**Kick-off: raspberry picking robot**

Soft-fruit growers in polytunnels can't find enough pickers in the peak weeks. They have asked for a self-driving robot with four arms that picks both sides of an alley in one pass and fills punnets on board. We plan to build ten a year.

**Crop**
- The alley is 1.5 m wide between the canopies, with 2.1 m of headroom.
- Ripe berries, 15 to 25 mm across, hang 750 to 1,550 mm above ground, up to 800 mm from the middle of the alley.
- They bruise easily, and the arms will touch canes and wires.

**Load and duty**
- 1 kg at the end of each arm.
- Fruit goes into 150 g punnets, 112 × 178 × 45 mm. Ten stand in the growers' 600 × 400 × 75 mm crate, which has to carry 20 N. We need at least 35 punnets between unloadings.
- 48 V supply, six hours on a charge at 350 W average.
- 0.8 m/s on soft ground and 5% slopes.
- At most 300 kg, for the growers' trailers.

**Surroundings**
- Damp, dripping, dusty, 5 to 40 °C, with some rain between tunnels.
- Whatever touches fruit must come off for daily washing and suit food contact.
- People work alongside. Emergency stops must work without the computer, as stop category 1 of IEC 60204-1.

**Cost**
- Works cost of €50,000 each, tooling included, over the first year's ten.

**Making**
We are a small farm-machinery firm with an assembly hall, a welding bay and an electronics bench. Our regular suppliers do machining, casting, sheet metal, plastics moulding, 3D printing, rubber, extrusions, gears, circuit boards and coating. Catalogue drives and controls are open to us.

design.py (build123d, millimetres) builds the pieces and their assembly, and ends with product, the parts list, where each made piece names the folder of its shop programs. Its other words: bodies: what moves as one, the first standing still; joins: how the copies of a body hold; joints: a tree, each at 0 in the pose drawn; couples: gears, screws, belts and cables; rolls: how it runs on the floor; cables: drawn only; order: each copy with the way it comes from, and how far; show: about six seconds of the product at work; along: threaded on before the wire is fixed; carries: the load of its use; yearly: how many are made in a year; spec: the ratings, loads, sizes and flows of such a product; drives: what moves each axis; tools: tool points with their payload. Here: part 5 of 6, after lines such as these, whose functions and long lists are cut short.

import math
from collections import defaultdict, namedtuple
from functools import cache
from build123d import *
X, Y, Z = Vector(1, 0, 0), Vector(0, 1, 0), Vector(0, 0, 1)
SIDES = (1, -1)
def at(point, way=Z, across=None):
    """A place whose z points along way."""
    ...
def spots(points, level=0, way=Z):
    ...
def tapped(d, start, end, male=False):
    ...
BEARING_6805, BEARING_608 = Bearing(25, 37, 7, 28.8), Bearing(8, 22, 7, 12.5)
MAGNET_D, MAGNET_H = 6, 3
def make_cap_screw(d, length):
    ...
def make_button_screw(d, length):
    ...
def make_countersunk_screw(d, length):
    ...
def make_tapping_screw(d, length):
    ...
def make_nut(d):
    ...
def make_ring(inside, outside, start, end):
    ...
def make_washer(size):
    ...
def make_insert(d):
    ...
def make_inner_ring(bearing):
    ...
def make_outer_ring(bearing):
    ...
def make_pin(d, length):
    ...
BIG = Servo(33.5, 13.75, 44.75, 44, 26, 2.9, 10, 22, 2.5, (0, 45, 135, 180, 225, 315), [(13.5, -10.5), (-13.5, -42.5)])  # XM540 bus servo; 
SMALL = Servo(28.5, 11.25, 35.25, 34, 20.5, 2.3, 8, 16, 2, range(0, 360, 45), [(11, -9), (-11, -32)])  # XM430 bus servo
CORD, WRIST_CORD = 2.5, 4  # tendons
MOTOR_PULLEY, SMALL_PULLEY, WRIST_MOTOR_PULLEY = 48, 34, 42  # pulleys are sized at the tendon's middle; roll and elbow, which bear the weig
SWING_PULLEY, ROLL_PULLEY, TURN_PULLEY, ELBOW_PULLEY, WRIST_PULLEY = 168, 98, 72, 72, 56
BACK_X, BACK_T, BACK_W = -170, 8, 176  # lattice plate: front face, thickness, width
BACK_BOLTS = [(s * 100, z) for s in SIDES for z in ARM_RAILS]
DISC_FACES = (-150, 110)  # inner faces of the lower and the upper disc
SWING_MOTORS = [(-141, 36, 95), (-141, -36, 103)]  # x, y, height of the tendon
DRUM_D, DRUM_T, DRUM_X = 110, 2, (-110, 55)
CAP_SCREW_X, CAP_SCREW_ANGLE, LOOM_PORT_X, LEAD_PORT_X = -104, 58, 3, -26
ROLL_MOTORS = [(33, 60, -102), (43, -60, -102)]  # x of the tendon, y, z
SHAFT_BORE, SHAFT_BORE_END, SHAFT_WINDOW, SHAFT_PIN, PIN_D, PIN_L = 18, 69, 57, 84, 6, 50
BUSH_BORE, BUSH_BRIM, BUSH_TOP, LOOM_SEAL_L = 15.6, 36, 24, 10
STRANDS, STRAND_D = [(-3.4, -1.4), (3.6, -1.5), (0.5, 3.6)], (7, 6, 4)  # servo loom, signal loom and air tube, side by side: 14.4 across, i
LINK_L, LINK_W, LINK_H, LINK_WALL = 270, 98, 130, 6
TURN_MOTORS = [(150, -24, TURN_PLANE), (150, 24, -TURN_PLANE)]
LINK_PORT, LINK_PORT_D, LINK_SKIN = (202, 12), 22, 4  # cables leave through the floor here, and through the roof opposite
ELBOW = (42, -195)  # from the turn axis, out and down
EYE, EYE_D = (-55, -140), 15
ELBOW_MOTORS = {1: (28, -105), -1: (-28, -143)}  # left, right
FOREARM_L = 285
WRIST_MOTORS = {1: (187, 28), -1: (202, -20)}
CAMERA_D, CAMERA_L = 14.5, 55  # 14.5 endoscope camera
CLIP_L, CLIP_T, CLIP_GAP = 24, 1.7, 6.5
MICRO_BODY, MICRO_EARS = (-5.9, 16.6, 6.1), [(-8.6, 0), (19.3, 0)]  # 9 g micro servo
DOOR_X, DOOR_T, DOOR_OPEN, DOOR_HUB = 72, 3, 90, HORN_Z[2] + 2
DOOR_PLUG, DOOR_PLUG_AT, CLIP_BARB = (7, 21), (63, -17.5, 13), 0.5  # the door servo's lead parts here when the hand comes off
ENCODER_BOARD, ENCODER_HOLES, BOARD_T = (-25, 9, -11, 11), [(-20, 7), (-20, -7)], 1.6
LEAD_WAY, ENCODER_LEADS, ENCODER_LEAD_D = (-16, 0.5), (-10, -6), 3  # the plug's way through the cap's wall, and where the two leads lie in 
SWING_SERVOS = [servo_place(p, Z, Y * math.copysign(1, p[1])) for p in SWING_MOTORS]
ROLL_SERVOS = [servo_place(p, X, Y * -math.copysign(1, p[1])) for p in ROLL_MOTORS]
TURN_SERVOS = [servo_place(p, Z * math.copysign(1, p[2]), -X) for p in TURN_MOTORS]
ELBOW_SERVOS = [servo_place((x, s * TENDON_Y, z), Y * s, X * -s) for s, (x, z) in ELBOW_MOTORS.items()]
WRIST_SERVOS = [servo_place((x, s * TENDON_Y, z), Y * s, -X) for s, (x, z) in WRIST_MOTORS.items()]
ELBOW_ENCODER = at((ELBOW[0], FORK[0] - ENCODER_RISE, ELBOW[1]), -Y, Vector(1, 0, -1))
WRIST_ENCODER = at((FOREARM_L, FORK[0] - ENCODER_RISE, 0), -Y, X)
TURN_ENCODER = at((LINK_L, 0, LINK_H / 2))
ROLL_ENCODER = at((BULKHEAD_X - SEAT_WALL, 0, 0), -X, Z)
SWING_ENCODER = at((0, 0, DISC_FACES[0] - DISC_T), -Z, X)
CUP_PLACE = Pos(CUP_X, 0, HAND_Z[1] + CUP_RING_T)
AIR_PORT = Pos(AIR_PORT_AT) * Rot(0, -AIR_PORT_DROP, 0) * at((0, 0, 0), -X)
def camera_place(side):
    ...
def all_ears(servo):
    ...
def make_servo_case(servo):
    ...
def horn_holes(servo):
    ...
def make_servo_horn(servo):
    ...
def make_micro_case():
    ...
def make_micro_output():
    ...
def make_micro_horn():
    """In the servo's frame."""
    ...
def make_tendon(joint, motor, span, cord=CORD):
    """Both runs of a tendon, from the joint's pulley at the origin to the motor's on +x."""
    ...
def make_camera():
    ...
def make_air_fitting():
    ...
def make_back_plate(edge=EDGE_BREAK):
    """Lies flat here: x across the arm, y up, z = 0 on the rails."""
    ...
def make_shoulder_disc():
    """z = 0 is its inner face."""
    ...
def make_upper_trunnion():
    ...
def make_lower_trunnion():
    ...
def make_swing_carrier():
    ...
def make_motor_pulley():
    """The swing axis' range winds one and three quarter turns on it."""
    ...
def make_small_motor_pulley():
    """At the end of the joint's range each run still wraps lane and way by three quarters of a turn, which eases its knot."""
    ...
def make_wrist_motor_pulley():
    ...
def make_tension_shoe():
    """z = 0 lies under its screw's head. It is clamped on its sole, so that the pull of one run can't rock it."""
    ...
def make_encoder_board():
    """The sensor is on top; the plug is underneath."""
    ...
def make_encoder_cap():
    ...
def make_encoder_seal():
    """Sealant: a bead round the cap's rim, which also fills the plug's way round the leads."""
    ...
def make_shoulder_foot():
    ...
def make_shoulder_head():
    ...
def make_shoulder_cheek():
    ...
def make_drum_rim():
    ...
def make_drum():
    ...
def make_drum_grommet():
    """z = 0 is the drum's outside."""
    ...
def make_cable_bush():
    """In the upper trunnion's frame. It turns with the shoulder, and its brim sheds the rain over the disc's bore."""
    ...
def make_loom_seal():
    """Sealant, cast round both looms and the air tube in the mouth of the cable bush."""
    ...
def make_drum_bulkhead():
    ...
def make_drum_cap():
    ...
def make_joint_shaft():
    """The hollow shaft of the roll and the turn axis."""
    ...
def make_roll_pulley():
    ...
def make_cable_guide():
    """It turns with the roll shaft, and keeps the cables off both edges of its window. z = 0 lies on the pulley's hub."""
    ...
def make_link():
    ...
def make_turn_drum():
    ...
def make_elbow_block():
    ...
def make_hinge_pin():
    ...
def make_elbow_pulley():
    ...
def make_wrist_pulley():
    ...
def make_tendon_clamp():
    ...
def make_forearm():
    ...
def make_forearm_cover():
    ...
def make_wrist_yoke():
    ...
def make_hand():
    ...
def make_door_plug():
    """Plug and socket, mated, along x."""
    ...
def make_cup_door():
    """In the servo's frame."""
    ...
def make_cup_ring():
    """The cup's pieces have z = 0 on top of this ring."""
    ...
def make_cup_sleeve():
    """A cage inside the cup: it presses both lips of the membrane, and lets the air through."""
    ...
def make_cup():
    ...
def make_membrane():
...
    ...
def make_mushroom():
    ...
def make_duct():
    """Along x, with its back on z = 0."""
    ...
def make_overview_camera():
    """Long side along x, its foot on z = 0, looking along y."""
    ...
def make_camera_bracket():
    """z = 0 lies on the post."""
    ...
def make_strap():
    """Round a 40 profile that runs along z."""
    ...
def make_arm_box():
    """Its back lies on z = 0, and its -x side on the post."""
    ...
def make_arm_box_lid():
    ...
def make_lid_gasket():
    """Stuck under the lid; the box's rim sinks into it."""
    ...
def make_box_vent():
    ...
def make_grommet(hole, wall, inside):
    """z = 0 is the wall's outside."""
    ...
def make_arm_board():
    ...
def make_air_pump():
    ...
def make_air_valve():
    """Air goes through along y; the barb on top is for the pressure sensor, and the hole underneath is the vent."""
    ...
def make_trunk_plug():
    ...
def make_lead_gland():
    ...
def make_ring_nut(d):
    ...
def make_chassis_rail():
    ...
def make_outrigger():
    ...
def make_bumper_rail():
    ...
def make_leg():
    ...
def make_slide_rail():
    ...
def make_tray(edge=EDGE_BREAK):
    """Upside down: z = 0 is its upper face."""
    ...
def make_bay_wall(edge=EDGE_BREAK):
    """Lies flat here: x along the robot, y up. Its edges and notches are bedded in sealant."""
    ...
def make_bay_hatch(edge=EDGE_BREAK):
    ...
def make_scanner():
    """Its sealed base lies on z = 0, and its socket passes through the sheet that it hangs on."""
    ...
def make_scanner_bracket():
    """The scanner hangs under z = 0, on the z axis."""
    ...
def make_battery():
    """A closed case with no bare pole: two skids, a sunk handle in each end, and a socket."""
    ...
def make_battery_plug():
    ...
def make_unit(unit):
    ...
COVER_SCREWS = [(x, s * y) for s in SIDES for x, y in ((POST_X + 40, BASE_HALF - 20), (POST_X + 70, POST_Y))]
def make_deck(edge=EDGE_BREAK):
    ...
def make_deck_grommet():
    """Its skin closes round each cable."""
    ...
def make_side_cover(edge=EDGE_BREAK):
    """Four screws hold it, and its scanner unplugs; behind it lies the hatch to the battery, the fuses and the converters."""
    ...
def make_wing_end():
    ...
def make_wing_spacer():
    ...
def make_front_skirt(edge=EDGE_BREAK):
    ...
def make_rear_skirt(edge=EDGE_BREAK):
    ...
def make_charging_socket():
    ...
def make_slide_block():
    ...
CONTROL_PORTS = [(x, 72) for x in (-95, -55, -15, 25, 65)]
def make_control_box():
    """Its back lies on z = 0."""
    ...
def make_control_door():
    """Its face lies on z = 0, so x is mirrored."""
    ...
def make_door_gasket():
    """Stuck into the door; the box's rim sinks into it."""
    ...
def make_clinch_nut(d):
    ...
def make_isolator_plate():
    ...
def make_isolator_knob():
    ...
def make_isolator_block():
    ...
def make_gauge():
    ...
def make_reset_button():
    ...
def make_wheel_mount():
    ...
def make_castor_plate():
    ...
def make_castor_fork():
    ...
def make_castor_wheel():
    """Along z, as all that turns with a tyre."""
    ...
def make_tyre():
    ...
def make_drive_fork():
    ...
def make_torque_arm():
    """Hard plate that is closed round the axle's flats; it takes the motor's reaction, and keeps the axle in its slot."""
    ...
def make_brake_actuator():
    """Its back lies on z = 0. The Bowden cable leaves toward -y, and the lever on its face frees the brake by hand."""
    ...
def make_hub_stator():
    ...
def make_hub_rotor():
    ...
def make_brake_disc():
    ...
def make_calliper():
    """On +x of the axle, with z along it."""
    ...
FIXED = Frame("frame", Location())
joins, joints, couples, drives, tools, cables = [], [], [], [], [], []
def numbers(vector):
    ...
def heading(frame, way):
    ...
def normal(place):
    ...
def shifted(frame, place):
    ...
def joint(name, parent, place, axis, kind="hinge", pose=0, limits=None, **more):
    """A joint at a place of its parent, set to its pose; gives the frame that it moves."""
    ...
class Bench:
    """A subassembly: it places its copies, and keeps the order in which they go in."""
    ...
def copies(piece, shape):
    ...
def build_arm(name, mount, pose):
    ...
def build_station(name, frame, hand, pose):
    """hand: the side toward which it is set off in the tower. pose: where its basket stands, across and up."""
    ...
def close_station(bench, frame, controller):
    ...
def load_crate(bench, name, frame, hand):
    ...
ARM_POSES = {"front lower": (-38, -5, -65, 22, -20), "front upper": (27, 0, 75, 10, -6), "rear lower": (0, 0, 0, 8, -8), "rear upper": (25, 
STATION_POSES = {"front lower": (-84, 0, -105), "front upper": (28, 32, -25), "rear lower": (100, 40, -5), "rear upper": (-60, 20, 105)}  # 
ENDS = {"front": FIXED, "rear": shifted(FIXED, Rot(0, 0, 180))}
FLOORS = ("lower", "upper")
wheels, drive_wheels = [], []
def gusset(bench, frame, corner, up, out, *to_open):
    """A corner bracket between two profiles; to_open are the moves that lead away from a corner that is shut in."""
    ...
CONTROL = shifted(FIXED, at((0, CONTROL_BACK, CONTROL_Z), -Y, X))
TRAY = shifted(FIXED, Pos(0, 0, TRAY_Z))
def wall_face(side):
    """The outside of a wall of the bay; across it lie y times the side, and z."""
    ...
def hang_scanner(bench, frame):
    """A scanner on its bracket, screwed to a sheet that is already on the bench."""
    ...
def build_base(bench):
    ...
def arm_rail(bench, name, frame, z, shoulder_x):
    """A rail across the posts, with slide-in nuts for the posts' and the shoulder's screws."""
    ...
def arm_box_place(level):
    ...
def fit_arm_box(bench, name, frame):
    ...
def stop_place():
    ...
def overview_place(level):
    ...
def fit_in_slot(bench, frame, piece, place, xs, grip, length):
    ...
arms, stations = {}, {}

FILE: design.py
def build_tower(bench):
    for frame in ENDS.values():
        for s in SIDES:
            bench.put(frame, "Post", Pos(POST_X, s * POST_Y, DECK_Z))
            beside, before = (at(Vector(POST_X, s * POST_Y, DECK_Z) + way * 20, Z, way) for way in (X, Y * s))
            upright = before * at((0, 0, GUSSET_BOLT), X, Z)
            bench.slot_nuts(frame, P40, 6, [upright])
            bench.put(frame, "Outer gusset", beside, X + Z, 20)
            bench.put(frame, "Gusset", before, Z + Y * s, 20)
            bench.slot_screws(frame, 6, 16, GUSSET_T, [upright, *[foot * Pos(GUSSET_BOLT, 0, 0) for foot in (beside, before)]])
    for s in SIDES:
        bench.put(FIXED, "Middle post", Pos(s * POST_X, 0, DECK_Z))
    bench.through_screws(FIXED, P40, spots([(s * POST_X, 0) for s in SIDES], CHASSIS_Z - 20, -Z))

    for level, floor in enumerate(FLOORS):
        z, hand = CROSS_RAIL_Z[level], SIDES[level]
        rails = [bench.bar(FIXED, "Level rail", LEVEL_RAIL, (0, s * POST_Y, z), X, Y * s, Y * s) for s in SIDES]
        if level:
            bench.end_screws(FIXED, LEVEL_RAIL, rails)
        else:  # these heads bear on the outer gussets
            bench.screws(FIXED, "Button", 8, 60, beyond_ends(LEVEL_RAIL, rails, P40.size + GUSSET_T))
        bench.screws(FIXED, "Cap", 8, 40, beyond_ends(BEARER, [bench.bar(FIXED, "Bearer", BEARER, (s * BEARER_X, 0, z), Y, Z) for s in SIDES], P40.size - SUNK))
        for word, end in ENDS.items():
            name, frame = f"{word} {floor}", shifted(end, Pos(hand * STATION_OFFSET, -STATION_MIDDLE, LEVELS[level]))
            station, feet, stations[name] = build_station(name, frame, hand, STATION_POSES[name])
            bench.slot_nuts(frame, P40, 5, feet)
            bench.add(station, frame, Z, POST_TOP - LEVELS[level])
            bench.through_screws(frame, P20, [foot * Pos(0, 0, P20.size) for foot in feet])
            close_station(bench, frame, stations[name][-1])
            for k in (0, 1):
                arm_rail(bench, f"{name} rail {k}", end, ARM_RAIL_Z[2 * level + k], SHOULDER_X[level])
            middle = [at((0, -POST_Y - 60, ARM_RAIL_Z[2 * level + 1]), -Y, X)]  # a screw in the upper rail's slot keeps the shoulder on its own side when it is reset
            bench.slot_nuts(end, P40, 5, middle)
            bench.through_screws(end, P20, middle, 12)
    bench.end_screws(FIXED, CROSS_RAIL, [bench.bar(FIXED, "Cross rail", CROSS_RAIL, (0, s * POST_Y, CROSS_RAIL_Z[2]), X, Z) for s in SIDES])
    bench.end_screws(FIXED, SIDE_RAIL, [bench.bar(FIXED, "Side rail", SIDE_RAIL, (s * POST_X, 0, SIDE_RAIL_Z), Y, X * s, X) for s in SIDES])
    bench.through_screws(FIXED, P40, spots([(s * POST_X, 0) for s in SIDES], SIDE_RAIL_Z + 20))
    for k, end in enumerate(ENDS.values(), 1):
        for s in SIDES:
            gusset(bench, end, (POST_X, s * (POST_Y - 20), SIDE_RAIL_Z - 20), -Z, -Y * s, X * 100)
        for y in STRAP_Y:
            bench.put(end, "Strap", at((POST_X, -y, SIDE_RAIL_Z), Y), join=(f"Side rail-{k}", "tie"), in_place="tied")
    for end in ENDS.values():
        bench.way_out = [heading(end, move) for move in (X * 30, Y * 100, -X * 250)]
        for z in DUCT_Z:
            fit_in_slot(bench, end, "Cable duct", at((20 - POST_X, 0, z), X, Z), DUCT_SCREWS, 2, 12)
    bench.way_out = []

    for word, end in ENDS.items():
        for level, floor in enumerate(FLOORS):
            name = f"{word} {floor}"
            fit_in_slot(bench, end, "Camera bracket", overview_place(level), (-OVERVIEW_FOOT, OVERVIEW_FOOT), 3, 12)
            seat = overview_place(level) * OVERVIEW_SEAT
            bench.put(end, "Overview camera", seat)
            bench.screws(end, "Tapping", 4.2, 13, [seat * Pos(s * OVERVIEW_EAR, 0, 3) for s in SIDES])
            fit_arm_box(bench, name, shifted(end, arm_box_place(level)))
            mount = shifted(end, Pos(SHOULDER_X[level], -SHOULDER_Y, SHOULDER_Z[level]) * Rot(0, 0, -90))
            arm, arms[name] = build_arm(name, mount, ARM_POSES[name])
            bench.add(arm, mount, X, 300)
            bench.screws(mount, "Button", 8, 16, [at((BACK_X, y, z), X) for y, z in BACK_BOLTS])
        holes = [at((-POST_X - 20, -POST_Y, STOP_POST_Z + z), -X, Z) for z in STOP_POST_HOLES]
        bench.slot_nuts(end, P40, 5, holes)
        bench.put(end, "Stop post", Pos(-POST_X - 30, -POST_Y, STOP_POST_Z), -X)
        bench.through_screws(end, P20, [hole * Pos(0, 0, P20.size) for hole in holes])
        holes = [stop_place() * Pos(s * 29, 0, 0) for s in SIDES]
        bench.slot_nuts(end, P40, 5, holes)
        button = joint(f"{word} stop", end, stop_place(), -Z, "slide", limits=(0, 6))
        joints[-1]["holds_by"] = bench.unit(end, -Y, 60, (end, "Stop box", stop_place()), (button, "Stop button"), (end, "Stop gland", stop_place() * STOP_GLAND))[:2]
        bench.slot_screws(end, 5, 12, 3, holes, "Cap")

    top, roof = POST_TOP + 20, Bench("roof")
    roof.bar(FIXED, "Roof bearer", ROOF_BEARER, (-ROOF_BEARER_X, 0, top - 10), Y, Z, X)
    bars = [roof.bar(FIXED, "Roof bar", ROOF_BAR, (0, s * ROOF_BAR_Y, top - 10), X, X) for s in SIDES]
    roof.bar(FIXED, "Roof bearer", ROOF_BEARER, (ROOF_BEARER_X, 0, top - 10), Y, X, X)
    roof.end_screws(FIXED, ROOF_BAR, bars)
    holes = [at((x, y, top), Z, X if y else Y) for x, y in ROOF_SCREWS]
    roof.slot_nuts(FIXED, P20, 4, holes)
    roof.put(FIXED, "Roof", Pos(0, 0, top))
    roof.slot_screws(FIXED, 4, 8, ROOF_T, holes)
    bench.slot_nuts(FIXED, P40, 5, spots(ROOF_BOLTS, POST_TOP))
    bench.add(roof, FIXED, Z)
    bench.slot_screws(FIXED, 5, 30, 20 + ROOF_T, spots(ROOF_BOLTS, POST_TOP))
    for word, end in ENDS.items():
        aside = Bench(f"side cover {word}")
        aside.put(end, "Side cover")
        hang_scanner(aside, shifted(end, SIDE_SCANNER))
        bench.add(aside, end, X, 230)
        bench.slot_screws(end, 6, 12, SHEET_T, spots(COVER_SCREWS, DECK_Z - SHEET_T))
    for k, (name, frames) in enumerate(stations.items()):
        crate = load_crate(bench, name, frames[0], SIDES[k // 2])
        joins.extend([crate, f"Station runner-{2 * k + n}", "rests"] for n in (1, 2))


# ================================================================ cables
# A run is a list of stops (body, point, direction). A loom is single thin-wall cores in one sleeve; they branch from it at a stop, into thinner sleeves.
# Splices, cable ties and the plugs on servos and boards are left out
LEAD_D, SIGNAL_D, AIR_D, CONTROL_D, WIRE_D, LOOM_D, POWER_D, FEED_D, TRUNK_D = 3.5, 3, 4, 4, 2.5, 5.5, 6.5, 8.5, 12
BATTERY_LEAD_D = 8  # 16 mm2, fine-stranded, thin wall for 105 C
PAIR_D = 4.5  # to two servos: 2 x 0.75 mm2 (1.7 across, for JST VH) and the bus pair (2 x 0.08 mm2, 0.8 across, for JST PH); each servo has its own tail of 0.34 mm2 from it
SERVO_LOOM_D = {4: STRAND_D[0], 3: 6, 2: 5.5}  # by the servo pairs that it still feeds
SIGNAL_LOOM_D = STRAND_D[1]  # two screened USB pairs (2 across) and their supply, 2 x 0.34 mm2 (1.1); to the encoders 5 x 0.14 mm2 (0.9 across, for JST GH and PH)
SERVO_LEAD_T = 1.3  # a micro servo's flat lead
STATION_CABLE_D, BOWDEN_D = 6, 5  # 24 V and CAN; a brake's cable


def via(frame, *spots, way=None, side=1):
    """Stops in a frame, mirrored across it by side."""
    return [(frame.body, (frame.place * Pos(x, side * y, z)).position, None if way is None else Vector(heading(frame, way))) for x, y, z in spots]


def run(*parts):
    """A stop without a direction takes that of the circle through it and its neighbours."""
    line = [stop for part in parts for stop in part]
    for k, (body, spot, way) in enumerate(line):
        if way is None:
            before, after = spot - line[k - 1][1], line[k + 1][1] - spot
            line[k] = body, spot, (before / before.dot(before) + after / after.dot(after)).normalized()
    return line


def backward(line):
    return [(body, spot, None if way is None else -way) for body, spot, way in line[::-1]]


def strands(line, stop, across):
    """Runs that lie side by side about a middle one, without twist; across is square to it at that stop."""
    def carried(vector, old, new):
        return vector - (old + new) * (vector.dot(new) / (1 + old.dot(new)))

    across, lines = Vector(across), [[] for _ in STRANDS]
    for k in range(stop, 0, -1):
        across = carried(across, line[k][2], line[k - 1][2])
    for (body, spot, way), before in zip(line, [line[0], *line]):
        across = carried(across, before[2], way)
        for strand, (u, v) in zip(lines, STRANDS):
            strand.append((body, spot + across * u + way.cross(across) * v, way))
    return lines


def cable(d, *parts, finish="black rubber"):
    line = run(*parts)
    cables.append({"d": d, "finish": finish, "through": [[body, numbers(spot), numbers(way)] for body, spot, way in line]})
    return line


def servo_plug(frame, place, side, servo=BIG):
    """The last stop of a lead that goes into one of a servo's two sockets."""
    return via(shifted(frame, place), (side * 4.5, 11 - servo.tail, 5.5 - servo.depth), way=Z)


def tails(fork, frame, places, *ways, servo=BIG):
    """From the end of a pair's lead to each of its servos, so that no socket carries the other servo's current."""
    for place, way in zip(places, ways):
        cable(LEAD_D, fork, via(frame, *way), servo_plug(frame, place, 1, servo))


def encoder_plug(frame, place, side):
    return via(shifted(frame, place), (ENCODER_LEADS[side > 0], ENCODER_BOARD[2] - 1, BOARD_T + 2), way=Y)


# ---------------------------------------------------------------- in an arm's box
def wire_arm_box(box):
    """Gives the starts of what leaves by the gland: two looms, and the leads of the swing axis' servos and encoder."""
    inner, high = ARM_BOX[0] / 2 - 9, PLUG_AT[1]

    def socket(x, y):
        return via(box, (x, y, ARM_BOARD_Z + BOARD_T), way=Z)

    def from_trunk(u, v):
        return via(box, (inner, PLUG_AT[0] + u, high + v), way=-X)

    def gland(u, v):
        return via(box, *[(inner + x, GLAND_AT[0] + u, GLAND_AT[1] + v) for x in (4, 25)], way=X)

    for s, colour in zip(SIDES, ("red", "black")):
        cable(4, from_trunk(2 * s, -3), via(box, (16, 2 * s - 23, 62)), backward(socket(SUPPLY_SOCKET[0] + 3.6 * s, SUPPLY_SOCKET[1])), finish=f"{colour} rubber")
        pump, valve = ((x - s * PAD_PITCH / 2, y) for x, y in (PUMP_PADS, VALVE_PADS))
        cable(1.6, via(box, (pump[0], PUMP_L / 2, AIR_Z + 6), way=Y), via(box, (*pump, ARM_BOARD_Z), way=Z), finish=f"{colour} rubber")
        cable(1.6, via(box, (*valve, AIR_Z + VALVE_D / 2 - 0.3), (*valve, ARM_BOARD_Z), way=Z), finish=f"{colour} rubber")
    cable(WIRE_D, from_trunk(-4, 1), via(box, (8, -38, 60)), backward(socket(*BUS_SOCKET)))
    barb = -PUMP_L / 2 - BARB_L
    cable(AIR_D, via(box, (PUMP_X, barb, AIR_Z), way=-Y), via(box, (0, barb - VALVE_X, AIR_Z)), via(box, (VALVE_X, barb, AIR_Z), way=Y), finish="clear")
    cable(WIRE_D, via(box, (VALVE_X, GAUGE_PORT_Y, AIR_Z + VALVE_D / 2 + BARB_L), way=Z), via(box, (20, 11, 46)), backward(socket(*GAUGE_CHIP)), finish="clear")
    servos, signals = gland(-3.2, 0), gland(3.3, 0)
    for spot in SERVO_SOCKETS[1:]:
        cable(PAIR_D, socket(*spot), servos[:1])
    swing = socket(*SERVO_SOCKETS[0]) + gland(0.5, 5)
    for spot, lead in zip(SERVO_BUS_SOCKETS, (swing[1:2], servos[:1])):
        cable(1.6, socket(*spot), lead)
    for start in (from_trunk(2, 3), socket(*SENSOR_SOCKETS[1])):
        cable(LEAD_D, start, signals[:1])
    return servos, signals, swing, socket(*SENSOR_SOCKETS[0]) + gland(0.5, -5)


# ---------------------------------------------------------------- on an arm
def wire_arm(frames, box, side):
    """All that swings is fed along the swing axis. The looms go on through the roll shaft; from the link on they hang outside."""
    mount, shoulder, link, turn, forearm, hand = frames
    servos, signals, swing, swing_sensor = wire_arm_box(box)
    upper = side > 0

    fork = cable(PAIR_D, swing, via(mount, (-225, -50, -15) if upper else (-225, 30, -40)), via(mount, (BACK_X - BACK_T, 0, 12), way=X))[-1:]
    tails(fork, mount, SWING_SERVOS, [(-148, 35, 8)], [(-148, -35, 12)])
    cable(SIGNAL_D, swing_sensor, via(mount, (-147, 13, -101) if upper else (-138, 41, -120), (-77, 68, -163)), encoder_plug(mount, SWING_ENCODER, 1))

    back = (Vector(heading(turn, -X)) + Vector(heading(link, -X))).normalized()
    sag = link.body, turn.place.position + back * 112 - normal(link.place) * 160, None
    whole = run(via(box, (ARM_BOX[0] / 2 + 16, *GLAND_AT), way=X), via(mount, (-185, -77, -8), (-92, -99, 94), (-48, -47, 152), (-22, -21, 162), side=side),
                via(shoulder, (0, 0, DISC_FACES[1] + BUSH_TOP - 2), way=-Z), via(shoulder, (-1, 0, 56), way=-Z), via(link, (3, 0, 20), way=-Z), via(link, (26, 0, -3), (173, 0, 5), way=X),
                via(link, (*LINK_PORT, 3 - LINK_H / 2), way=-Z), [sag], via(turn, (-135, 45, -84)), via(turn, (EYE[0], 0, EYE[1]), way=-Z))
    in_drum, in_link = 6, 9  # the stops at which the leads of the roll and the turn axis branch
    servo_way, signal_way, air_way = strands(whole, in_drum + 1, heading(link, Y))
    cable(SERVO_LOOM_D[4], servos, servo_way[1:in_drum + 1])
    cable(SERVO_LOOM_D[3], servo_way[in_drum:in_link + 1])
    cable(SERVO_LOOM_D[2], servo_way[in_link:-1])
    for line in (signals + signal_way[1:in_drum + 1], signal_way[in_drum:in_link + 1], signal_way[in_link:]):
        cable(SIGNAL_LOOM_D, line)

    fork = cable(PAIR_D, [servo_way[in_drum]], via(shoulder, (-7, -12, 35), (-16, -28, 0), (-25, -11, -36)), via(shoulder, (LEAD_PORT_X - 4, 0, -DRUM_D / 2 - 5), way=-Z))[-1:]
    tails(fork, shoulder, ROLL_SERVOS, [(-36, 16, -90)], [(-32, -16, -90)])
    cable(SIGNAL_D, [signal_way[in_drum]], via(shoulder, (-32, 16, 36), (-49, 20, 28), (-84, -20, 10), (-77, -24, 1)), encoder_plug(shoulder, ROLL_ENCODER, 1))
    tails([servo_way[in_link]], link, TURN_SERVOS, [(192, -15, -14), (159, -31, -27)], [(191, 28, 14), (150, 30, 29)])
    cable(SIGNAL_D, [signal_way[in_link]], via(link, (LINK_PORT[0], -LINK_PORT[1], LINK_H / 2 - 3), way=Z), via(link, (240, -41, 82)), encoder_plug(link, TURN_ENCODER, 1))
    tails(servo_way[-2:-1], turn, ELBOW_SERVOS, [(-59, -35, -94)], [(-56, 32, -114)])
    cable(SIGNAL_D, signal_way[-1:], via(turn, (12, 3, -200)), encoder_plug(turn, ELBOW_ENCODER, -1))

    fork = cable(PAIR_D, servo_way[-2:], via(turn, (-28, -24, -242)), via(forearm, (110, 0, -60), way=X))[-1:]
    tails(fork, forearm, WRIST_SERVOS, [(147, -25, -47), (156, -37, -10)], [(168, 29, -33), (172, 25, -29)], servo=SMALL)
    cable(SIGNAL_D, backward(encoder_plug(turn, ELBOW_ENCODER, 1)), via(turn, (24, 0, -230)), via(forearm, (60, 14, -33), (143, 10, 4), (207, -5, 6)), encoder_plug(forearm, WRIST_ENCODER, -1))
    plug = via(shifted(hand, Pos(DOOR_PLUG_AT)), *[(-s * DOOR_PLUG[1] / 2, 0, 0) for s in SIDES], way=X)
    cable(SERVO_LEAD_T, backward(encoder_plug(forearm, WRIST_ENCODER, 1)), via(hand, (9, -1, -24), (22, -7, -15), (29, -11, 22), (43, -16, 26.5)), plug[:1], finish="#e0701c rubber")
    cable(SERVO_LEAD_T, plug[1:], via(hand, (77.5, -11, 18), (72, 4, 18.5), (61, 10, 14)), via(hand, (DOOR_X - MICRO_BODY[2], 14, 10.5), way=X), finish="#e0701c rubber")
    for s, drop in zip(SIDES, (12, 32)):
        tail = via(shifted(hand, camera_place(s)), (0, 0, CLIP_L / 2 - CAMERA_L), way=Z)
        cable(LEAD_D, signal_way[-1:], via(turn, (-5, s * 7, -255 - drop)), via(forearm, (71, 2, -54), (225, 22, -54 - drop / 2), side=s), tail)
    round_box = via(mount, (-254, 58, 61) if upper else (-292, 30, -96))
    cable(AIR_D, via(box, (VALVE_X, VALVE_L / 2 + BARB_L, AIR_Z), (VALVE_X, ARM_BOX[1] / 2, AIR_Z), way=Y), round_box, air_way[1:],
          via(turn, (-5, -12, -282)), via(forearm, (21, -2, -43), (158, -14, 3), (205, -10, 1), (262, -6.5, 8), (FOREARM_L, -6.5, 8)), via(hand, (15, -4.5, 2.5)), via(shifted(hand, CUP_PLACE * AIR_PORT), (0, 0, 56), (0, 0, 4), way=-Z))


# ---------------------------------------------------------------- in a station
def wire_station(frame, travel, sled, lift, controller):
    cable(SIGNAL_D, via(controller, (30, -12, 22), way=Z), via(frame, (280, 81, 290)), via(travel, (ROD_X - 8, 20, LEAD_Z + NEMA17.size / 2), way=-Z))
    fork = cable(LOOM_D, via(controller, (-20, -12, 22), way=Z), via(frame, (-270, 43, 290)), via(sled, (0, 75, 275), way=-Y))[-1:]
    cable(SIGNAL_D, fork, via(sled, (0, CROSS_SCREW[0], CROSS_SCREW[1] + NEMA17.size / 2), way=-Z))
    cable(SIGNAL_D, fork, via(sled, (9, LIFT_Y + 8, SLED_TOP + NEMA11.length), way=-Z))
    y, z = BASKET_AT
    cable(SIGNAL_D, fork, via(sled, (60, 19, 238)), via(lift, (BASKET_SERVO.position.X + 12, y + MICRO_BODY[1], z), way=-Y), finish="#7a4a22 rubber")
    cable(SIGNAL_D, fork, via(sled, (76, -11, 168)), via(lift, (73, -21, 109)), via(shifted(lift, FILL_PLACE), (FILL_SENSOR[0] / 2, 0, 1.6), way=-X))


# ---------------------------------------------------------------- in the base
def terminal(piece, end, u, copy=0):
    """The last stop of a cable that comes down on a unit of the tray."""
    (_, d, h), (x, y) = UNITS[piece].size, UNITS[piece].spots[copy]
    return via(FIXED, (x + u, y + end * (d - TERMINAL_STEP) / 2, TRAY_Z + h - TERMINAL_STEP), way=-Z)


def arch(d, first, second, top):
    middle = (first[0][1] + second[0][1]) / 2
    cable(d, backward(first), via(FIXED, (middle.X, middle.Y, top)), second)


def wire_base():
    """Gives the start of each trunk's stop cable."""
    def port(k, u=0, v=0):
        return via(CONTROL, *[(CONTROL_PORTS[k][0] + u, CONTROL_PORTS[k][1] + v, z) for z in (6, -18)], way=-Z)

    def pole(v):
        return via(shifted(TRAY, BATTERY_SOCKET), (0, v, BATTERY_PLUG[3]), way=Z)

    def on_top(spot, u, v, high=59.5):
        return via(CONTROL, (spot[0] + u, spot[1] + v, high), way=-Z)

    def from_relay(k):
        return via(CONTROL, (relay[0] + 10 * k, relay[1] + 50, 35 + 5 * k), way=Y) + port(4, 4.5 * k)

    red = "red rubber"
    fuse, first, second, precharge, relay = (spot for piece in ("Main fuse", "Contactor", "Precharge unit", "Safety relay") for spot in BOX_UNITS[piece].spots)
    (ix, iy), back = ISOLATOR_AT, CONTROL_DEPTH - BOX_T - 70
    cable(BATTERY_LEAD_D, pole(-16), via(FIXED, (120, -330, 300), (-70, -440, 335)), backward(port(0)), via(CONTROL, (fuse[0], 44, 64)), on_top(fuse, 0, 34, 24.5), finish=red)
    cable(BATTERY_LEAD_D, via(CONTROL, (fuse[0], fuse[1] - 34, 24.5), way=Z), via(CONTROL, (ix, iy - 28, 85), way=Y), finish=red)
    cable(BATTERY_LEAD_D, via(CONTROL, (ix + 28, iy, 95), way=X), via(CONTROL, (8, 2, 94)), on_top(first, 0, 29), finish=red)
    cable(BATTERY_LEAD_D, backward(on_top(first, 0, -29)), via(CONTROL, ((first[0] + second[0]) / 2, first[1] - 29, 90)), on_top(second, 0, -29), finish=red)
    cable(BATTERY_LEAD_D, via(CONTROL, (second[0] + 20, second[1] + 35, 46), way=Y), via(CONTROL, (-17, 42, 43)), port(2), via(FIXED, (-3, -88, 396), (-19, 172, 366)), terminal("Fuse block", -1, 34), finish=red)
    cable(WIRE_D, backward(on_top(first, 18, -29)), via(CONTROL, (first[0] + 18, first[1], 88), (first[0] + 14, 25, 62)), on_top(precharge, 22, 19, 19.5), finish=red)
    cable(WIRE_D, backward(on_top(second, 12, 29)), via(CONTROL, (-14, 0, 72)), on_top(precharge, -12, -19, 19.5), finish=red)
    cable(BATTERY_LEAD_D, pole(16), via(FIXED, (150, -262, 345), (112, -200, 392), (77, 6, 405), (0, 160, 375)), terminal("Fuse block", -1, 25))
    cable(BATTERY_LEAD_D, via(CONTROL, (ix + 7, iy + 22, back), way=-Z), port(1), via(FIXED, (-38, -140, 386), (-33, 168, 366)), terminal("Fuse block", -1, 17), finish=red)
    cable(6, via(CONTROL, (*GAUGE_AT, CONTROL_DEPTH - 25), way=-Z), port(3), via(FIXED, (12, -92, 378), (-44, 170, 366)), terminal("Fuse block", -1, 9))
    side = relay[0] - BOX_UNITS["Safety relay"].size[0] / 2
    for start, end, y, z in ((side, first[0] + 27.5, first[1], 40), (first[0] - 27.5, second[0] + 27.5, first[1], 40), (side, precharge[0] + 35, 20, 15)):  # coils and mirror contacts
        cable(CONTROL_D, via(CONTROL, (start, y, z), (end, y, z), way=-X))
    cable(SIGNAL_D, via(CONTROL, (side, 12, 50), way=-X), via(CONTROL, (*RESET_AT, CONTROL_DEPTH - 35), way=Z))
    cable(CONTROL_D, from_relay(0), via(FIXED, (83, -181, 398), (130, 170, 366)), terminal("Converter 24 V", -1, -25))
    for k, x in enumerate(x for x, _ in UNITS["Arm converter"].spots):
        cable(POWER_D, backward(terminal("Fuse block", -1, 8 * k - 36)), via(FIXED, (10 * k - 102, 168, 366), (x - 25, -166, 366), way=-Y), terminal("Arm converter", 1, -25, k))
        arch(FEED_D, terminal("Arm converter", -1, 0, k), terminal("Servo relay", 1, 0, k), 255)
    for piece, copy, end, u, d, top in (("Wheel driver", 0, -1, 0, FEED_D, 265), ("Converter 24 V", 0, 1, 20, CONTROL_D, 285), ("Converter 24 V", 1, 1, -25, CONTROL_D, 250)):
        arch(d, terminal("Fuse block", 1, u), terminal(piece, end, 0, copy), top)
    for a, b, top in ((("Converter 24 V", 1, 25), ("Computer", -1, 80), 280), (("Converter 24 V", -1, -12), ("Network switch", -1, 25), 240), (("Network switch", 1, 25), ("Computer", -1, 65), 280),
                      (("Network switch", 1, -25), ("Wheel driver", -1, 50), 290), (("Converter 24 V", 1, -20, 1), ("Wheel driver", -1, -55), 260)):
        arch(CONTROL_D, terminal(*a), terminal(*b), top)

    socket = via(ENDS["rear"], (CHARGE_AT[0], 30 - SHEET_T - BASE_HALF, CHARGE_AT[1]), way=Y)
    fork = cable(FEED_D, socket, via(FIXED, (-195, 20, 385), way=-Y))[-1:]
    cable(CONTROL_D, fork, via(FIXED, (-198, -440, 330)), terminal("Charge fuse", -1, 0), finish=red)
    cable(CONTROL_D, backward(terminal("Charge fuse", 1, 0)), via(FIXED, (-150, -370, 285), (130, -290, 282)), backward(pole(-5)), finish=red)
    cable(CONTROL_D, fork, via(FIXED, (60, -200, 415), (165, -275, 335)), backward(pole(5)))

    front_leads = [cable(LOOM_D, via(shifted(FIXED, place), (0, 0, 12), way=Z), via(FIXED, (s * 197, -785, 318)), via(FIXED, *[(x, y - BASE_HALF, z) for y in (-20, 4)], way=Y),
                         via(FIXED, (s * 170, -400, 365), way=Y))[-1:] for s, place, (x, z) in zip(SIDES, FRONT_SCANNERS, FRONT_GLANDS)]
    for s, lead in zip(SIDES, front_leads):
        cable(SIGNAL_D, lead, via(FIXED, (60 + 60 * s, -110, 368), (60 + 5 * s, 160, 364)), terminal("Network switch", -1, 9 + 5 * s))
        cable(SIGNAL_D, lead, via(FIXED, (80 + 60 * s, -110, 366), (160 + 5 * s, 160, 364)), terminal("Converter 24 V", -1, 10 + 6 * s))
    stop_fork = cable(POWER_D, via(CONTROL, (relay[0], relay[1] + 50, 60), way=Y), port(4, 0, 5), via(FIXED, (80, -540, 350), way=Y))[-1:]
    for k, (x, _) in enumerate(UNITS["Servo relay"].spots):
        cable(WIRE_D, stop_fork, via(FIXED, ((x + 80) / 2, -500, 300)), terminal("Servo relay", -1, 13, k))
    stop_fork = cable(POWER_D, stop_fork, via(FIXED, (110, -330, 375), way=Y))[-1:]
    for lead, bend in zip(front_leads, ((145, -285, 372), (-30, -250, 372))):
        cable(SIGNAL_D, stop_fork, via(FIXED, bend), backward(lead))
    fork = cable(LOOM_D, stop_fork, via(FIXED, (110, 330, 372), way=Y))[-1:]
    for end in (terminal("Wheel driver", -1, 30), terminal("Computer", -1, 45), backward(socket)):
        cable(SIGNAL_D, fork, end)

    outside = [via(shifted(end, SIDE_SCANNER), (0, 0, 12), way=Z) + via(FIXED, (s * 470, 90, 320), (s * 380, 260, 280), (s * 300, 365, 300))  # slack, so that the cover comes off
               + via(wall_face(s), *[(s * SCANNER_GLAND[0], SCANNER_GLAND[1], z) for z in (18, -6)], way=-Z) for s, end in zip(SIDES, ENDS.values())]
    outside.append(via(shifted(ENDS["rear"], REAR_SCANNER), (0, 0, 12), way=Z) + via(ENDS["rear"], (-35, -785, 305))
                   + via(ENDS["rear"], *[(SKIRT_GLAND[0], y - BASE_HALF, SKIRT_GLAND[1]) for y in (-20, 4)], way=Y))
    for k, (lead, inside) in enumerate(zip(outside, ((170, 410, 305), (-20, 410, 315), (60, 450, 320)))):
        branch = cable(LOOM_D, lead, via(FIXED, inside, way=-Y if k == 2 else X * -SIDES[k]))[-1:]
        for end in (terminal("Network switch", 1, 12 - 12 * k), terminal("Converter 24 V", 1, -12 * k - 4), backward(fork)):
            cable(SIGNAL_D, branch, end)

    for side, hub, calliper in drive_wheels:
        wall = wall_face(side)
        motor, brake = (via(wall, *[(side * WALL_GLAND[0], WALL_GLAND[1] + v, z) for z in (18, -6)], way=-Z) for v in (-2.5, 3.5))
        actuator = shifted(wall, Pos(side * ACTUATOR_AT[0], ACTUATOR_AT[1], ACTUATOR[2] / 2))
        cable(POWER_D, via(hub, (0, 0, DRIVE_FORK[0] - AXLE_STUB), way=-Z), via(FIXED, *[(side * x, y, z) for x, y, z in ((273, 636, 149), (276, 662, 211))]), motor, via(FIXED, (0, 660, 262) if side > 0 else (-180, 645, 245)), terminal("Wheel driver", 1, side * 50))
        cable(CONTROL_D, via(actuator, (side * ACTUATOR[0] / 2, 0, 0), way=X * side), via(FIXED, (side * 282, 635, 262)), brake, via(FIXED, (-20, 668, 275) if side > 0 else (-165, 660, 250)), terminal("Wheel driver", 1, side * 25))
        cable(BOWDEN_D, via(actuator, (0, -ACTUATOR[1] / 2 - 14, 0), way=-Y), via(calliper, (76, -side * 24, DRIVE_DISC_X + 4), way=Y * side))
    return [*map(from_relay, SIDES), stop_fork, stop_fork]


# ---------------------------------------------------------------- up the tower
# From under the deck to the foot of a duct, and to a station's plug
RISERS = {"front lower": [], "rear lower": [], "front upper": [(61, 7, 866), (88, 10, 970), (61, 10, 1111)], "rear upper": [(46, -3, 835), (115, -8, 965), (64, -13, 1120)]}
STATION_RISERS = {"front lower": [(-30, -26, 865)], "rear lower": [(19, 23, 875)],
                  "front upper": [(-12, -5, 968), (-26, 21, 1264), (-62, -40, 1503)], "rear upper": [(32, 14, 821), (-37, -3, 1301), (-61, 8, 1506)]}

def wire_tower(stop_leads):
    """A trunk carries an arm's power and data, its stop pair, its overview camera's lead and, at the lower arms, a stop button's."""
    for k, (name, riser) in enumerate(RISERS.items()):
        end, level = ENDS[name.split()[0]], FLOORS.index(name.split()[1])
        side, box = -SIDES[level], shifted(end, arm_box_place(level))
        duct, foot = side * (POST_X - 34), via(FIXED, (*TRUNK_PORTS[k], DECK_Z), way=Z)
        bends = ((-370, -234, 1048), (-178, -482, 965)) if side < 0 else ((332, -278, 1709), (177, -478, 1624))
        trunk = run(foot, via(FIXED, *riser), via(end, (duct, 0, DUCT_Z[level]), (duct, 0, DUCT_Z[level] + DUCT_L), way=Z), via(end, *bends), via(box, (ARM_BOX[0] / 2 + 52, *PLUG_AT), way=-X))
        cable(TRUNK_D, trunk[:-2])
        cable(TRUNK_D - 1, trunk[-3:])
        supply = terminal("Servo relay", -1, -8, (0, 3, 2, 1)[k])
        cable(FEED_D, backward(supply), via(FIXED, (supply[0][1].X, -420, 350), (supply[0][1].X, -165, 380)), foot)
        cable(CONTROL_D, stop_leads[k], via(FIXED, (TRUNK_PORTS[k][0], -170, 390)), foot)
        cable(LOOM_D, backward(terminal("Computer", -1, 24 * k - 70)), via(FIXED, (TRUNK_PORTS[k][0], 150, 385)), foot)
        cable(LEAD_D, trunk[-3:-2], via(end, (-365, -270, 1045) if side < 0 else (333, -294, 1697)), via(shifted(end, overview_place(level) * OVERVIEW_SEAT), (-side * 30, 0, 25), way=-Z))
        if not level:
            cable(CONTROL_D, trunk[-3:-2], via(end, (-366, -467, 1080), (-345, -532, 1160), (-336, -566, 1176)), via(shifted(end, stop_place() * STOP_GLAND), STOP_OUTLET, way=-X))
        foot, plug = via(FIXED, (*STATION_PORTS[k], DECK_Z), way=Z), shifted(stations[name][-1], SOCKET)
        cable(5, backward(terminal("Converter 24 V", -1, 14 * k - 21, 1)), via(FIXED, (14 * k - 170, 170, 362)), foot)
        cable(CONTROL_D, backward(terminal("Network switch", -1, 10 * k - 36)), via(FIXED, (10 * k + 20, 165, 364)), foot)  # CAN
        cable(STATION_CABLE_D, foot, via(FIXED, *STATION_RISERS[name]), via(plug, (0, 0, SOCKET_L), way=-Z))
        wire_station(*stations[name])
        wire_arm(arms[name], box, side)


main = Bench("robot")
build_base(main)
build_tower(main)
wire_tower(wire_base())

if __name__ == "__main__":
    assembly = Compound(children=[
        *copies("Chassis rail", make_chassis_rail()),  # Chassis rail
        *copies("Outrigger", make_outrigger()),  # Outrigger
        *copies("Bumper rail", make_bumper_rail()),  # Bumper rail
        *copies("Leg", make_leg()),  # Leg
        *copies("Slide rail", make_slide_rail()),  # Slide rail
        *copies("Post", make_post()),  # Post
        *copies("Middle post", make_middle_post()),  # Middle post
        *copies("Cross rail", make_cross_rail()),  # Cross rail
        *copies("Level rail", make_level_rail()),  # Level rail
        *copies("Bearer", make_bearer()),  # Bearer
        *copies("Side rail", make_side_rail()),  # Side rail
        *copies("Arm rail", make_arm_rail()),  # Arm rail
        *copies("Roof bearer", make_roof_bearer()),  # Roof bearer
        *copies("Roof bar", make_roof_bar()),  # Roof bar
        *copies("Stop post", make_stop_post()),  # Stop post
        *copies("Station post", make_station_post()),  # Station post
        *copies("Station header", make_station_header()),  # Station header
        *copies("Station tie", make_station_tie()),  # Station tie
        *copies("Station sill", make_station_sill()),  # Station sill
        *copies("Station runner", make_station_runner()),  # Station runner
        *copies("Crate stop", make_crate_stop()),  # Crate stop
        *copies("Left crate guide", make_left_crate_guide()),  # Left crate guide
        *copies("Right crate guide", make_right_crate_guide()),  # Right crate guide
        *copies("Crossbar", make_crossbar()),  # Crossbar
        *copies("Roof", make_roof()),  # Roof
        *copies("Deck", make_deck()),  # Deck
        *copies("Side cover", make_side_cover()),  # Side cover
        *copies("Wing end", make_wing_end()),  # Wing end
        *copies("Front skirt", make_front_skirt()),  # Front skirt
        *copies("Rear skirt", make_rear_skirt()),  # Rear skirt
        *copies("Wing spacer", make_wing_spacer()),  # Wing spacer
        *copies("Slide block", make_slide_block()),  # Slide block
        *copies("Tray", make_tray()),  # Tray
        *copies("Bay wall", make_bay_wall()),  # Bay wall
        *copies("Bay hatch", make_bay_hatch()),  # Bay hatch
        *copies("Scanner bracket", make_scanner_bracket()),  # Scanner bracket
        *copies("Control box", make_control_box()),  # Control box
        *copies("Control door", make_control_door()),  # Control door
        *copies("Door gasket", make_door_gasket()),  # Door gasket
        *copies("Wheel mount", make_wheel_mount()),  # Wheel mount
        *copies("Drive fork", make_drive_fork()),  # Drive fork
        *copies("Torque arm", make_torque_arm()),  # Torque arm
        *copies("Camera bracket", make_camera_bracket()),  # Camera bracket
        *copies("Front panel", make_front_panel()),  # Front panel
        *copies("Back panel", make_back_panel()),  # Back panel
        *copies("Top panel", make_top_panel()),  # Top panel
        *copies("Side panel", make_side_panel()),  # Side panel
        *copies("Rod holder", make_rod_holder()),  # Rod holder
        *copies("End bracket", make_end_bracket()),  # End bracket
        *copies("Idle bracket", make_idle_bracket()),  # Idle bracket
        *copies("Sled", make_sled()),  # Sled
        *copies("Basket yoke", make_basket_yoke()),  # Basket yoke
        *copies("Basket", make_basket()),  # Basket
        *copies("Arm box", make_arm_box()),  # Arm box
        *copies("Arm box lid", make_arm_box_lid()),  # Arm box lid
        *copies("Lid gasket", make_lid_gasket()),  # Lid gasket
        *copies("Arm board", make_arm_board()),  # Arm board
        *copies("Back plate", make_back_plate()),  # Back plate
        *copies("Shoulder disc", make_shoulder_disc()),  # Shoulder disc
        *copies("Upper trunnion", make_upper_trunnion()),  # Upper trunnion
        *copies("Lower trunnion", make_lower_trunnion()),  # Lower trunnion
        *copies("Swing carrier", make_swing_carrier()),  # Swing carrier
        *copies("Shoulder foot", make_shoulder_foot()),  # Shoulder foot
        *copies("Shoulder head", make_shoulder_head()),  # Shoulder head
        *copies("Shoulder cheek", make_shoulder_cheek()),  # Shoulder cheek
        *copies("Drum", make_drum()),  # Drum
        *copies("Drum rim", make_drum_rim()),  # Drum rim
        *copies("Drum bulkhead", make_drum_bulkhead()),  # Drum bulkhead
        *copies("Drum cap", make_drum_cap()),  # Drum cap
        *copies("Joint shaft", make_joint_shaft()),  # Joint shaft
        *copies("Roll pulley", make_roll_pulley()),  # Roll pulley
        *copies("Cable guide", make_cable_guide()),  # Cable guide
        *copies("Tension shoe", make_tension_shoe()),  # Tension shoe
        *copies("Link", make_link()),  # Link
        *copies("Turn drum", make_turn_drum()),  # Turn drum
        *copies("Elbow block", make_elbow_block()),  # Elbow block
        *copies("Hinge pin", make_hinge_pin()),  # Hinge pin
        *copies("Elbow pulley", make_elbow_pulley()),  # Elbow pulley
        *copies("Wrist pulley", make_wrist_pulley()),  # Wrist pulley
        *copies("Motor pulley", make_motor_pulley()),  # Motor pulley
        *copies("Small motor pulley", make_small_motor_pulley()),  # Small motor pulley
        *copies("Wrist motor pulley", make_wrist_motor_pulley()),  # Wrist motor pulley
        *copies("Tendon clamp", make_tendon_clamp()),  # Tendon clamp
        *copies("Forearm", make_forearm()),  # Forearm
        *copies("Forearm cover", make_forearm_cover()),  # Forearm cover
        *copies("Wrist yoke", make_wrist_yoke()),  # Wrist yoke
        *copies("Hand", make_hand()),  # Hand
        *copies("Cup door", make_cup_door()),  # Cup door
        *copies("Cup ring", make_cup_ring()),  # Cup ring
        *copies("Cup sleeve", make_cup_sleeve()),  # Cup sleeve
        *copies("Cup", make_cup()),  # Cup
        *copies("Membrane", make_membrane()),  # Membrane
        *copies("Encoder board", make_encoder_board()),  # Encoder board
        *copies("Encoder cap", make_encoder_cap()),  # Encoder cap
        *copies("Swing servo case", make_servo_case(BIG)),  # Swing servo case
        *copies("Swing servo horn", make_servo_horn(BIG)),  # Swing servo horn
        *copies("Arm servo case", make_servo_case(BIG)),  # Arm servo case
        *copies("Arm servo horn", make_servo_horn(BIG)),  # Arm servo horn
        *copies("Wrist servo case", make_servo_case(SMALL)),  # Wrist servo case
        *copies("Wrist servo horn", make_servo_horn(SMALL)),  # Wrist servo horn
        *copies("Micro servo case", make_micro_case()),  # Micro servo case
        *copies("Micro servo output", make_micro_output()),  # Micro servo output
        *copies("Micro servo horn", make_micro_horn()),  # Micro servo horn
        *copies("Swing tendon", make_tendon(SWING_PULLEY, MOTOR_PULLEY, math.hypot(*SWING_MOTORS[0][:2]))),  # Swing tendon
        *copies("Roll tendon", make_tendon(ROLL_PULLEY, SMALL_PULLEY, math.hypot(*ROLL_MOTORS[0][1:]))),  # Roll tendon
        *copies("Turn tendon", make_tendon(TURN_PULLEY, MOTOR_PULLEY, math.dist(TURN_MOTORS[0][:2], (LINK_L, 0)))),  # Turn tendon
        *copies("Left elbow tendon", make_tendon(ELBOW_PULLEY, SMALL_PULLEY, math.dist(ELBOW_MOTORS[1], ELBOW))),  # Left elbow tendon
        *copies("Right elbow tendon", make_tendon(ELBOW_PULLEY, SMALL_PULLEY, math.dist(ELBOW_MOTORS[-1], ELBOW))),  # Right elbow tendon
        *copies("Left wrist tendon", make_tendon(WRIST_PULLEY, WRIST_MOTOR_PULLEY, math.dist(WRIST_MOTORS[1], (FOREARM_L, 0)), WRIST_CORD)),  # Left wrist tendon
        *copies("Right wrist tendon", make_tendon(WRIST_PULLEY, WRIST_MOTOR_PULLEY, math.dist(WRIST_MOTORS[-1], (FOREARM_L, 0)), WRIST_CORD)),  # Right wrist tendon
        *copies("Gripper camera", make_camera()),  # Gripper camera
        *copies("Air fitting", make_air_fitting()),  # Air fitting
        *copies("Drum grommet", make_drum_grommet()),  # Drum grommet
        *copies("Link grommet", make_grommet(LINK_PORT_D, LINK_SKIN, LINK_PORT_D - 4)),  # Link grommet
        *copies("Tube grommet", make_grommet(TUBE_GROMMET_D, ARM_BOX_WALL, AIR_D)),  # Tube grommet
        *copies("Box vent", make_box_vent()),  # Box vent
        *copies("Encoder seal", make_encoder_seal()),  # Encoder seal
        *copies("Loom seal", make_loom_seal()),  # Loom seal
        *copies("Door plug", make_door_plug()),  # Door plug
        *copies("Cable bush", make_cable_bush()),  # Cable bush
        *copies("Bearing 6805 outer ring", make_outer_ring(BEARING_6805)),  # Bearing 6805 outer ring
        *copies("Bearing 6805 inner ring", make_inner_ring(BEARING_6805)),  # Bearing 6805 inner ring
        *copies("Bearing 608 outer ring", make_outer_ring(BEARING_608)),  # Bearing 608 outer ring
        *copies("Bearing 608 inner ring", make_inner_ring(BEARING_608)),  # Bearing 608 inner ring
        *copies("Encoder magnet", make_pin(MAGNET_D, MAGNET_H)),  # Encoder magnet
        *copies("Cross pin", make_pin(PIN_D, PIN_L)),  # Cross pin
        *copies("Insert M3", make_insert(3)),  # Insert M3
        *copies("Insert M4", make_insert(4)),  # Insert M4
        *copies("Insert M5", make_insert(5)),  # Insert M5
        *copies("Gusset", make_gusset(6)),  # Gusset
        *copies("Outer gusset", make_gusset(8)),  # Outer gusset
        *copies("Castor plate", make_castor_plate()),  # Castor plate
        *copies("Castor fork", make_castor_fork()),  # Castor fork
        *copies("Castor wheel", make_castor_wheel()),  # Castor wheel
        *copies("Castor tyre", make_tyre()),  # Castor tyre
        *copies("Hub motor stator", make_hub_stator()),  # Hub motor stator
        *copies("Hub motor rotor", make_hub_rotor()),  # Hub motor rotor
        *copies("Hub motor tyre", make_tyre()),  # Hub motor tyre
        *copies("Brake disc", make_brake_disc()),  # Brake disc
        *copies("Brake calliper", make_calliper()),  # Brake calliper
        *copies("Brake actuator", make_brake_actuator()),  # Brake actuator
        *copies("Scanner", make_scanner()),  # Scanner
        *copies("Battery", make_battery()),  # Battery
        *copies("Battery plug", make_battery_plug()),  # Battery plug
        *copies("Servo relay", make_unit(UNITS["Servo relay"])),  # Servo relay
        *copies("Precharge unit", make_unit(BOX_UNITS["Precharge unit"])),  # Precharge unit
        *copies("Arm converter", make_unit(UNITS["Arm converter"])),  # Arm converter
        *copies("Converter 24 V", make_unit(UNITS["Converter 24 V"])),  # Converter 24 V
        *copies("Fuse block", make_unit(UNITS["Fuse block"])),  # Fuse block
        *copies("Network switch", make_unit(UNITS["Network switch"])),  # Network switch
        *copies("Wheel driver", make_unit(UNITS["Wheel driver"])),  # Wheel driver
        *copies("Computer", make_unit(UNITS["Computer"])),  # Computer
        *copies("Charge fuse", make_unit(UNITS["Charge fuse"])),  # Charge fuse
        *copies("Contactor", make_unit(BOX_UNITS["Contactor"])),  # Contactor
        *copies("Safety relay", make_unit(BOX_UNITS["Safety relay"])),  # Safety relay
        *copies("Main fuse", make_unit(BOX_UNITS["Main fuse"])),  # Main fuse
        *copies("Isolator plate", make_isolator_plate()),  # Isolator plate
        *copies("Isolator knob", make_isolator_knob()),  # Isolator knob
        *copies("Isolator block", make_isolator_block()),  # Isolator block
        *copies("Battery gauge", make_gauge()),  # Battery gauge
        *copies("Reset button", make_reset_button()),  # Reset button
        *copies("Charging socket", make_charging_socket()),  # Charging socket
        *copies("Stop box", make_stop_box()),  # Stop box
        *copies("Stop gland", make_stop_gland()),  # Stop gland
        *copies("Stop button", make_mushroom()),  # Stop button
        *copies("Cable duct", make_duct()),  # Cable duct
        *copies("Strap", make_strap()),  # Strap
        *copies("Sealing washer", make_ring(4.2, 12, 0, DOOR_PLAY + 0.3)),  # Sealing washer
        *copies("Deck grommet", make_deck_grommet()),  # Deck grommet
        *copies("Overview camera", make_overview_camera()),  # Overview camera
        *copies("Air pump", make_air_pump()),  # Air pump
        *copies("Air valve", make_air_valve()),  # Air valve
        *copies("Trunk plug", make_trunk_plug()),  # Trunk plug
        *copies("Lead gland", make_lead_gland()),  # Lead gland
        *copies("Ring nut M20", make_ring_nut(20)),  # Ring nut M20
        *copies("Ring nut M22", make_ring_nut(22)),  # Ring nut M22
        *copies("Guide rail", make_guide_rail()),  # Guide rail
        *copies("Guide carriage", make_guide_carriage()),  # Guide carriage
        *copies("Guide rod", make_pin(ROD_D, ROD_L)),  # Guide rod
        *copies("Lift rod", make_lift_rod()),  # Lift rod
        *copies("Travel bush", make_ring(ROD_D + 0.04, BUSH_D, 0, BUSH_L)),  # Travel bush
        *copies("Idle bush", make_ring(ROD_D + 0.04, BUSH_D, 0, IDLE_BUSH_L)),  # Idle bush
        *copies("Lift bush", make_ring(LIFT_ROD_D + 0.06, LIFT_BUSH[0], 0, LIFT_BUSH[1])),  # Lift bush
        *copies("Traverse motor", make_stepper(NEMA17)),  # Traverse motor
        *copies("Traverse screw", make_lead_screw(NEMA17, 2 * (BRACKET_X[0] + SCREW_DEPTH))),  # Traverse screw
        *copies("Travel motor", make_stepper(NEMA17)),  # Travel motor
        *copies("Travel screw", make_lead_screw(NEMA17, ROD_L)),  # Travel screw
        *copies("Lift motor", make_stepper(NEMA11)),  # Lift motor
        *copies("Lift screw", make_lead_screw(NEMA11, LIFT_SCREW_L, LIFT_STUD)),  # Lift screw
        *copies("Basket pin", make_basket_pin()),  # Basket pin
        *copies("Fill sensor", make_fill_sensor()),  # Fill sensor
        *copies("Station controller", make_station_controller()),  # Station controller
        *copies("Station plug", make_station_plug()),  # Station plug
        *copies("Crate", make_crate()),  # Crate
        *copies("Punnet", make_punnet()),  # Punnet
        *copies("Slot 8 nut M4", make_hammer_nut(P40, 4)),  # Slot 8 nut M4
        *copies("Slot 8 nut M5", make_hammer_nut(P40, 5)),  # Slot 8 nut M5
        *copies("Slot 8 nut M6", make_hammer_nut(P40, 6)),  # Slot 8 nut M6
        *copies("Slot 6 nut M3", make_hammer_nut(P20, 3)),  # Slot 6 nut M3
        *copies("Slot 6 nut M4", make_hammer_nut(P20, 4)),  # Slot 6 nut M4
        *copies("Slide nut M8", make_slide_nut()),  # Slide nut M8
        *copies("Clinch nut M4", make_clinch_nut(4)),  # Clinch nut M4
        *copies("Clinch nut M5", make_clinch_nut(5)),  # Clinch nut M5
        *copies("Washer M3", make_washer(WASHER_M3)),  # Washer M3
        *copies("Slot washer M5", make_washer(P20.washer)),  # Slot washer M5
        *copies("Slot washer M8", make_washer(P40.washer)),  # Slot washer M8
        *copies("Nut M3", make_nut(3)),  # Nut M3
        *copies("Nut M8", make_nut(8)),  # Nut M8
        *copies("Nut M12", make_nut(12)),  # Nut M12
        *copies("Button screw M3x16", make_button_screw(3, 16)),  # Button screw M3x16
        *copies("Button screw M3x25", make_button_screw(3, 25)),  # Button screw M3x25
        *copies("Button screw M3x30", make_button_screw(3, 30)),  # Button screw M3x30
        *copies("Button screw M4x6", make_button_screw(4, 6)),  # Button screw M4x6
        *copies("Button screw M4x8", make_button_screw(4, 8)),  # Button screw M4x8
        *copies("Button screw M5x8", make_button_screw(5, 8)),  # Button screw M5x8
        *copies("Button screw M5x10", make_button_screw(5, 10)),  # Button screw M5x10
        *copies("Button screw M5x12", make_button_screw(5, 12)),  # Button screw M5x12
        *copies("Button screw M5x16", make_button_screw(5, 16)),  # Button screw M5x16
        *copies("Button screw M5x30", make_button_screw(5, 30)),  # Button screw M5x30
        *copies("Button screw M6x12", make_button_screw(6, 12)),  # Button screw M6x12
        *copies("Button screw M6x16", make_button_screw(6, 16)),  # Button screw M6x16
        *copies("Button screw M6x50", make_button_screw(6, 50)),  # Button screw M6x50
        *copies("Button screw M8x12", make_button_screw(8, 12)),  # Button screw M8x12
        *copies("Button screw M8x16", make_button_screw(8, 16)),  # Button screw M8x16
        *copies("Button screw M8x55", make_button_screw(8, 55)),  # Button screw M8x55
        *copies("Button screw M8x60", make_button_screw(8, 60)),  # Button screw M8x60
        *copies("Cap screw M2x6", make_cap_screw(2, 6)),  # Cap screw M2x6
        *copies("Cap screw M2x8", make_cap_screw(2, 8)),  # Cap screw M2x8
        *copies("Cap screw M2.5x4", make_cap_screw(2.5, 4)),  # Cap screw M2.5x4
        *copies("Cap screw M2.5x6", make_cap_screw(2.5, 6)),  # Cap screw M2.5x6
        *copies("Cap screw M2.5x8", make_cap_screw(2.5, 8)),  # Cap screw M2.5x8
        *copies("Cap screw M2.5x12", make_cap_screw(2.5, 12)),  # Cap screw M2.5x12
        *copies("Cap screw M3x6", make_cap_screw(3, 6)),  # Cap screw M3x6
        *copies("Cap screw M3x8", make_cap_screw(3, 8)),  # Cap screw M3x8
        *copies("Cap screw M3x18", make_cap_screw(3, 18)),  # Cap screw M3x18
        *copies("Cap screw M4x10", make_cap_screw(4, 10)),  # Cap screw M4x10
        *copies("Cap screw M4x12", make_cap_screw(4, 12)),  # Cap screw M4x12
        *copies("Cap screw M4x16", make_cap_screw(4, 16)),  # Cap screw M4x16
        *copies("Cap screw M5x12", make_cap_screw(5, 12)),  # Cap screw M5x12
        *copies("Cap screw M6x12", make_cap_screw(6, 12)),  # Cap screw M6x12
        *copies("Cap screw M8x20", make_cap_screw(8, 20)),  # Cap screw M8x20
        *copies("Cap screw M8x40", make_cap_screw(8, 40)),  # Cap screw M8x40
        *copies("Cap screw M8x110", make_cap_screw(8, 110)),  # Cap screw M8x110
        *copies("Countersunk screw M6x20", make_countersunk_screw(6, 20)),  # Countersunk screw M6x20
        *copies("Tapping screw 2.2x6.5", make_tapping_screw(2.2, 6.5)),  # Tapping screw 2.2x6.5
        *copies("Tapping screw 2.2x9.5", make_tapping_screw(2.2, 9.5)),  # Tapping screw 2.2x9.5
        *copies("Tapping screw 2.9x9.5", make_tapping_screw(2.9, 9.5)),  # Tapping screw 2.9x9.5
        *copies("Tapping screw 2.9x13", make_tapping_screw(2.9, 13)),  # Tapping screw 2.9x13
        *copies("Tapping screw 4.2x13", make_tapping_screw(4.2, 13)),  # Tapping screw 4.2x13
        *copies("Tapping screw 4.2x19", make_tapping_screw(4.2, 19)),  # Tapping screw 4.2x19
        *copies("Tapping screw 4.2x25", make_tapping_screw(4.2, 25)),  # Tapping screw 4.2x25
    ])


# ================================================================ the product
def made(material, finish, **more):
    return {"material": material, "finish": finish, **more}


def bought(name, finish, grams, **more):
    return {"bought": name, "finish": finish, "grams": grams, **more}


def thread_at(d, place, depth):
    return tapped(d, numbers(place.position), numbers((place * Pos(0, 0, -depth)).position))


def sawn(bar):
    return made("aluminium 6063-T6", "aluminium", threads=[thread_at(bar.section.thread, end, bar.section.tap) for end in bar_ends(bar)])


def hammer_nut(section, d):
    top, bottom = hammer_nut_span(section)
    return bought(f"hammer nut M{d}, slot {section.slot:.0f}", "zinc steel", 4 if section is P40 else 1, threads=[tapped(d, (0, 0, top), (0, 0, bottom))])


def electric(piece, name, finish, grams):
    return bought(name, finish, grams, threads=[thread_at(4, p, 8) for p in spots(unit_holes({**UNITS, **BOX_UNITS}[piece]), 0, -Z)])


def linear_motor(motor, name, grams):
    return bought(name, "black paint", grams, threads=[thread_at(motor.screw, p, 4.5) for p in spots(stepper_holes(motor))])


def servo_case(name, servo, grams):
    return bought(name, "black plastic", grams, threads=[tapped(2.5, (x, y, 0), (x, y, -5)) for x, y in all_ears(servo)])


def servo_horn(name, servo, grams):
    holes = [tapped(servo.horn_screw, (x, y, servo.horn_top), (x, y, 0.3)) for x, y in horn_holes(servo)]
    return bought(name, "aluminium", grams, threads=[*holes, tapped(3, (0, 0, servo.horn_top + 2), (0, 0, servo.horn_top - 7))])


NYLON, WHITE_NYLON = made("PA12", "#34363d plastic"), made("PA12", "#ebe7da plastic")
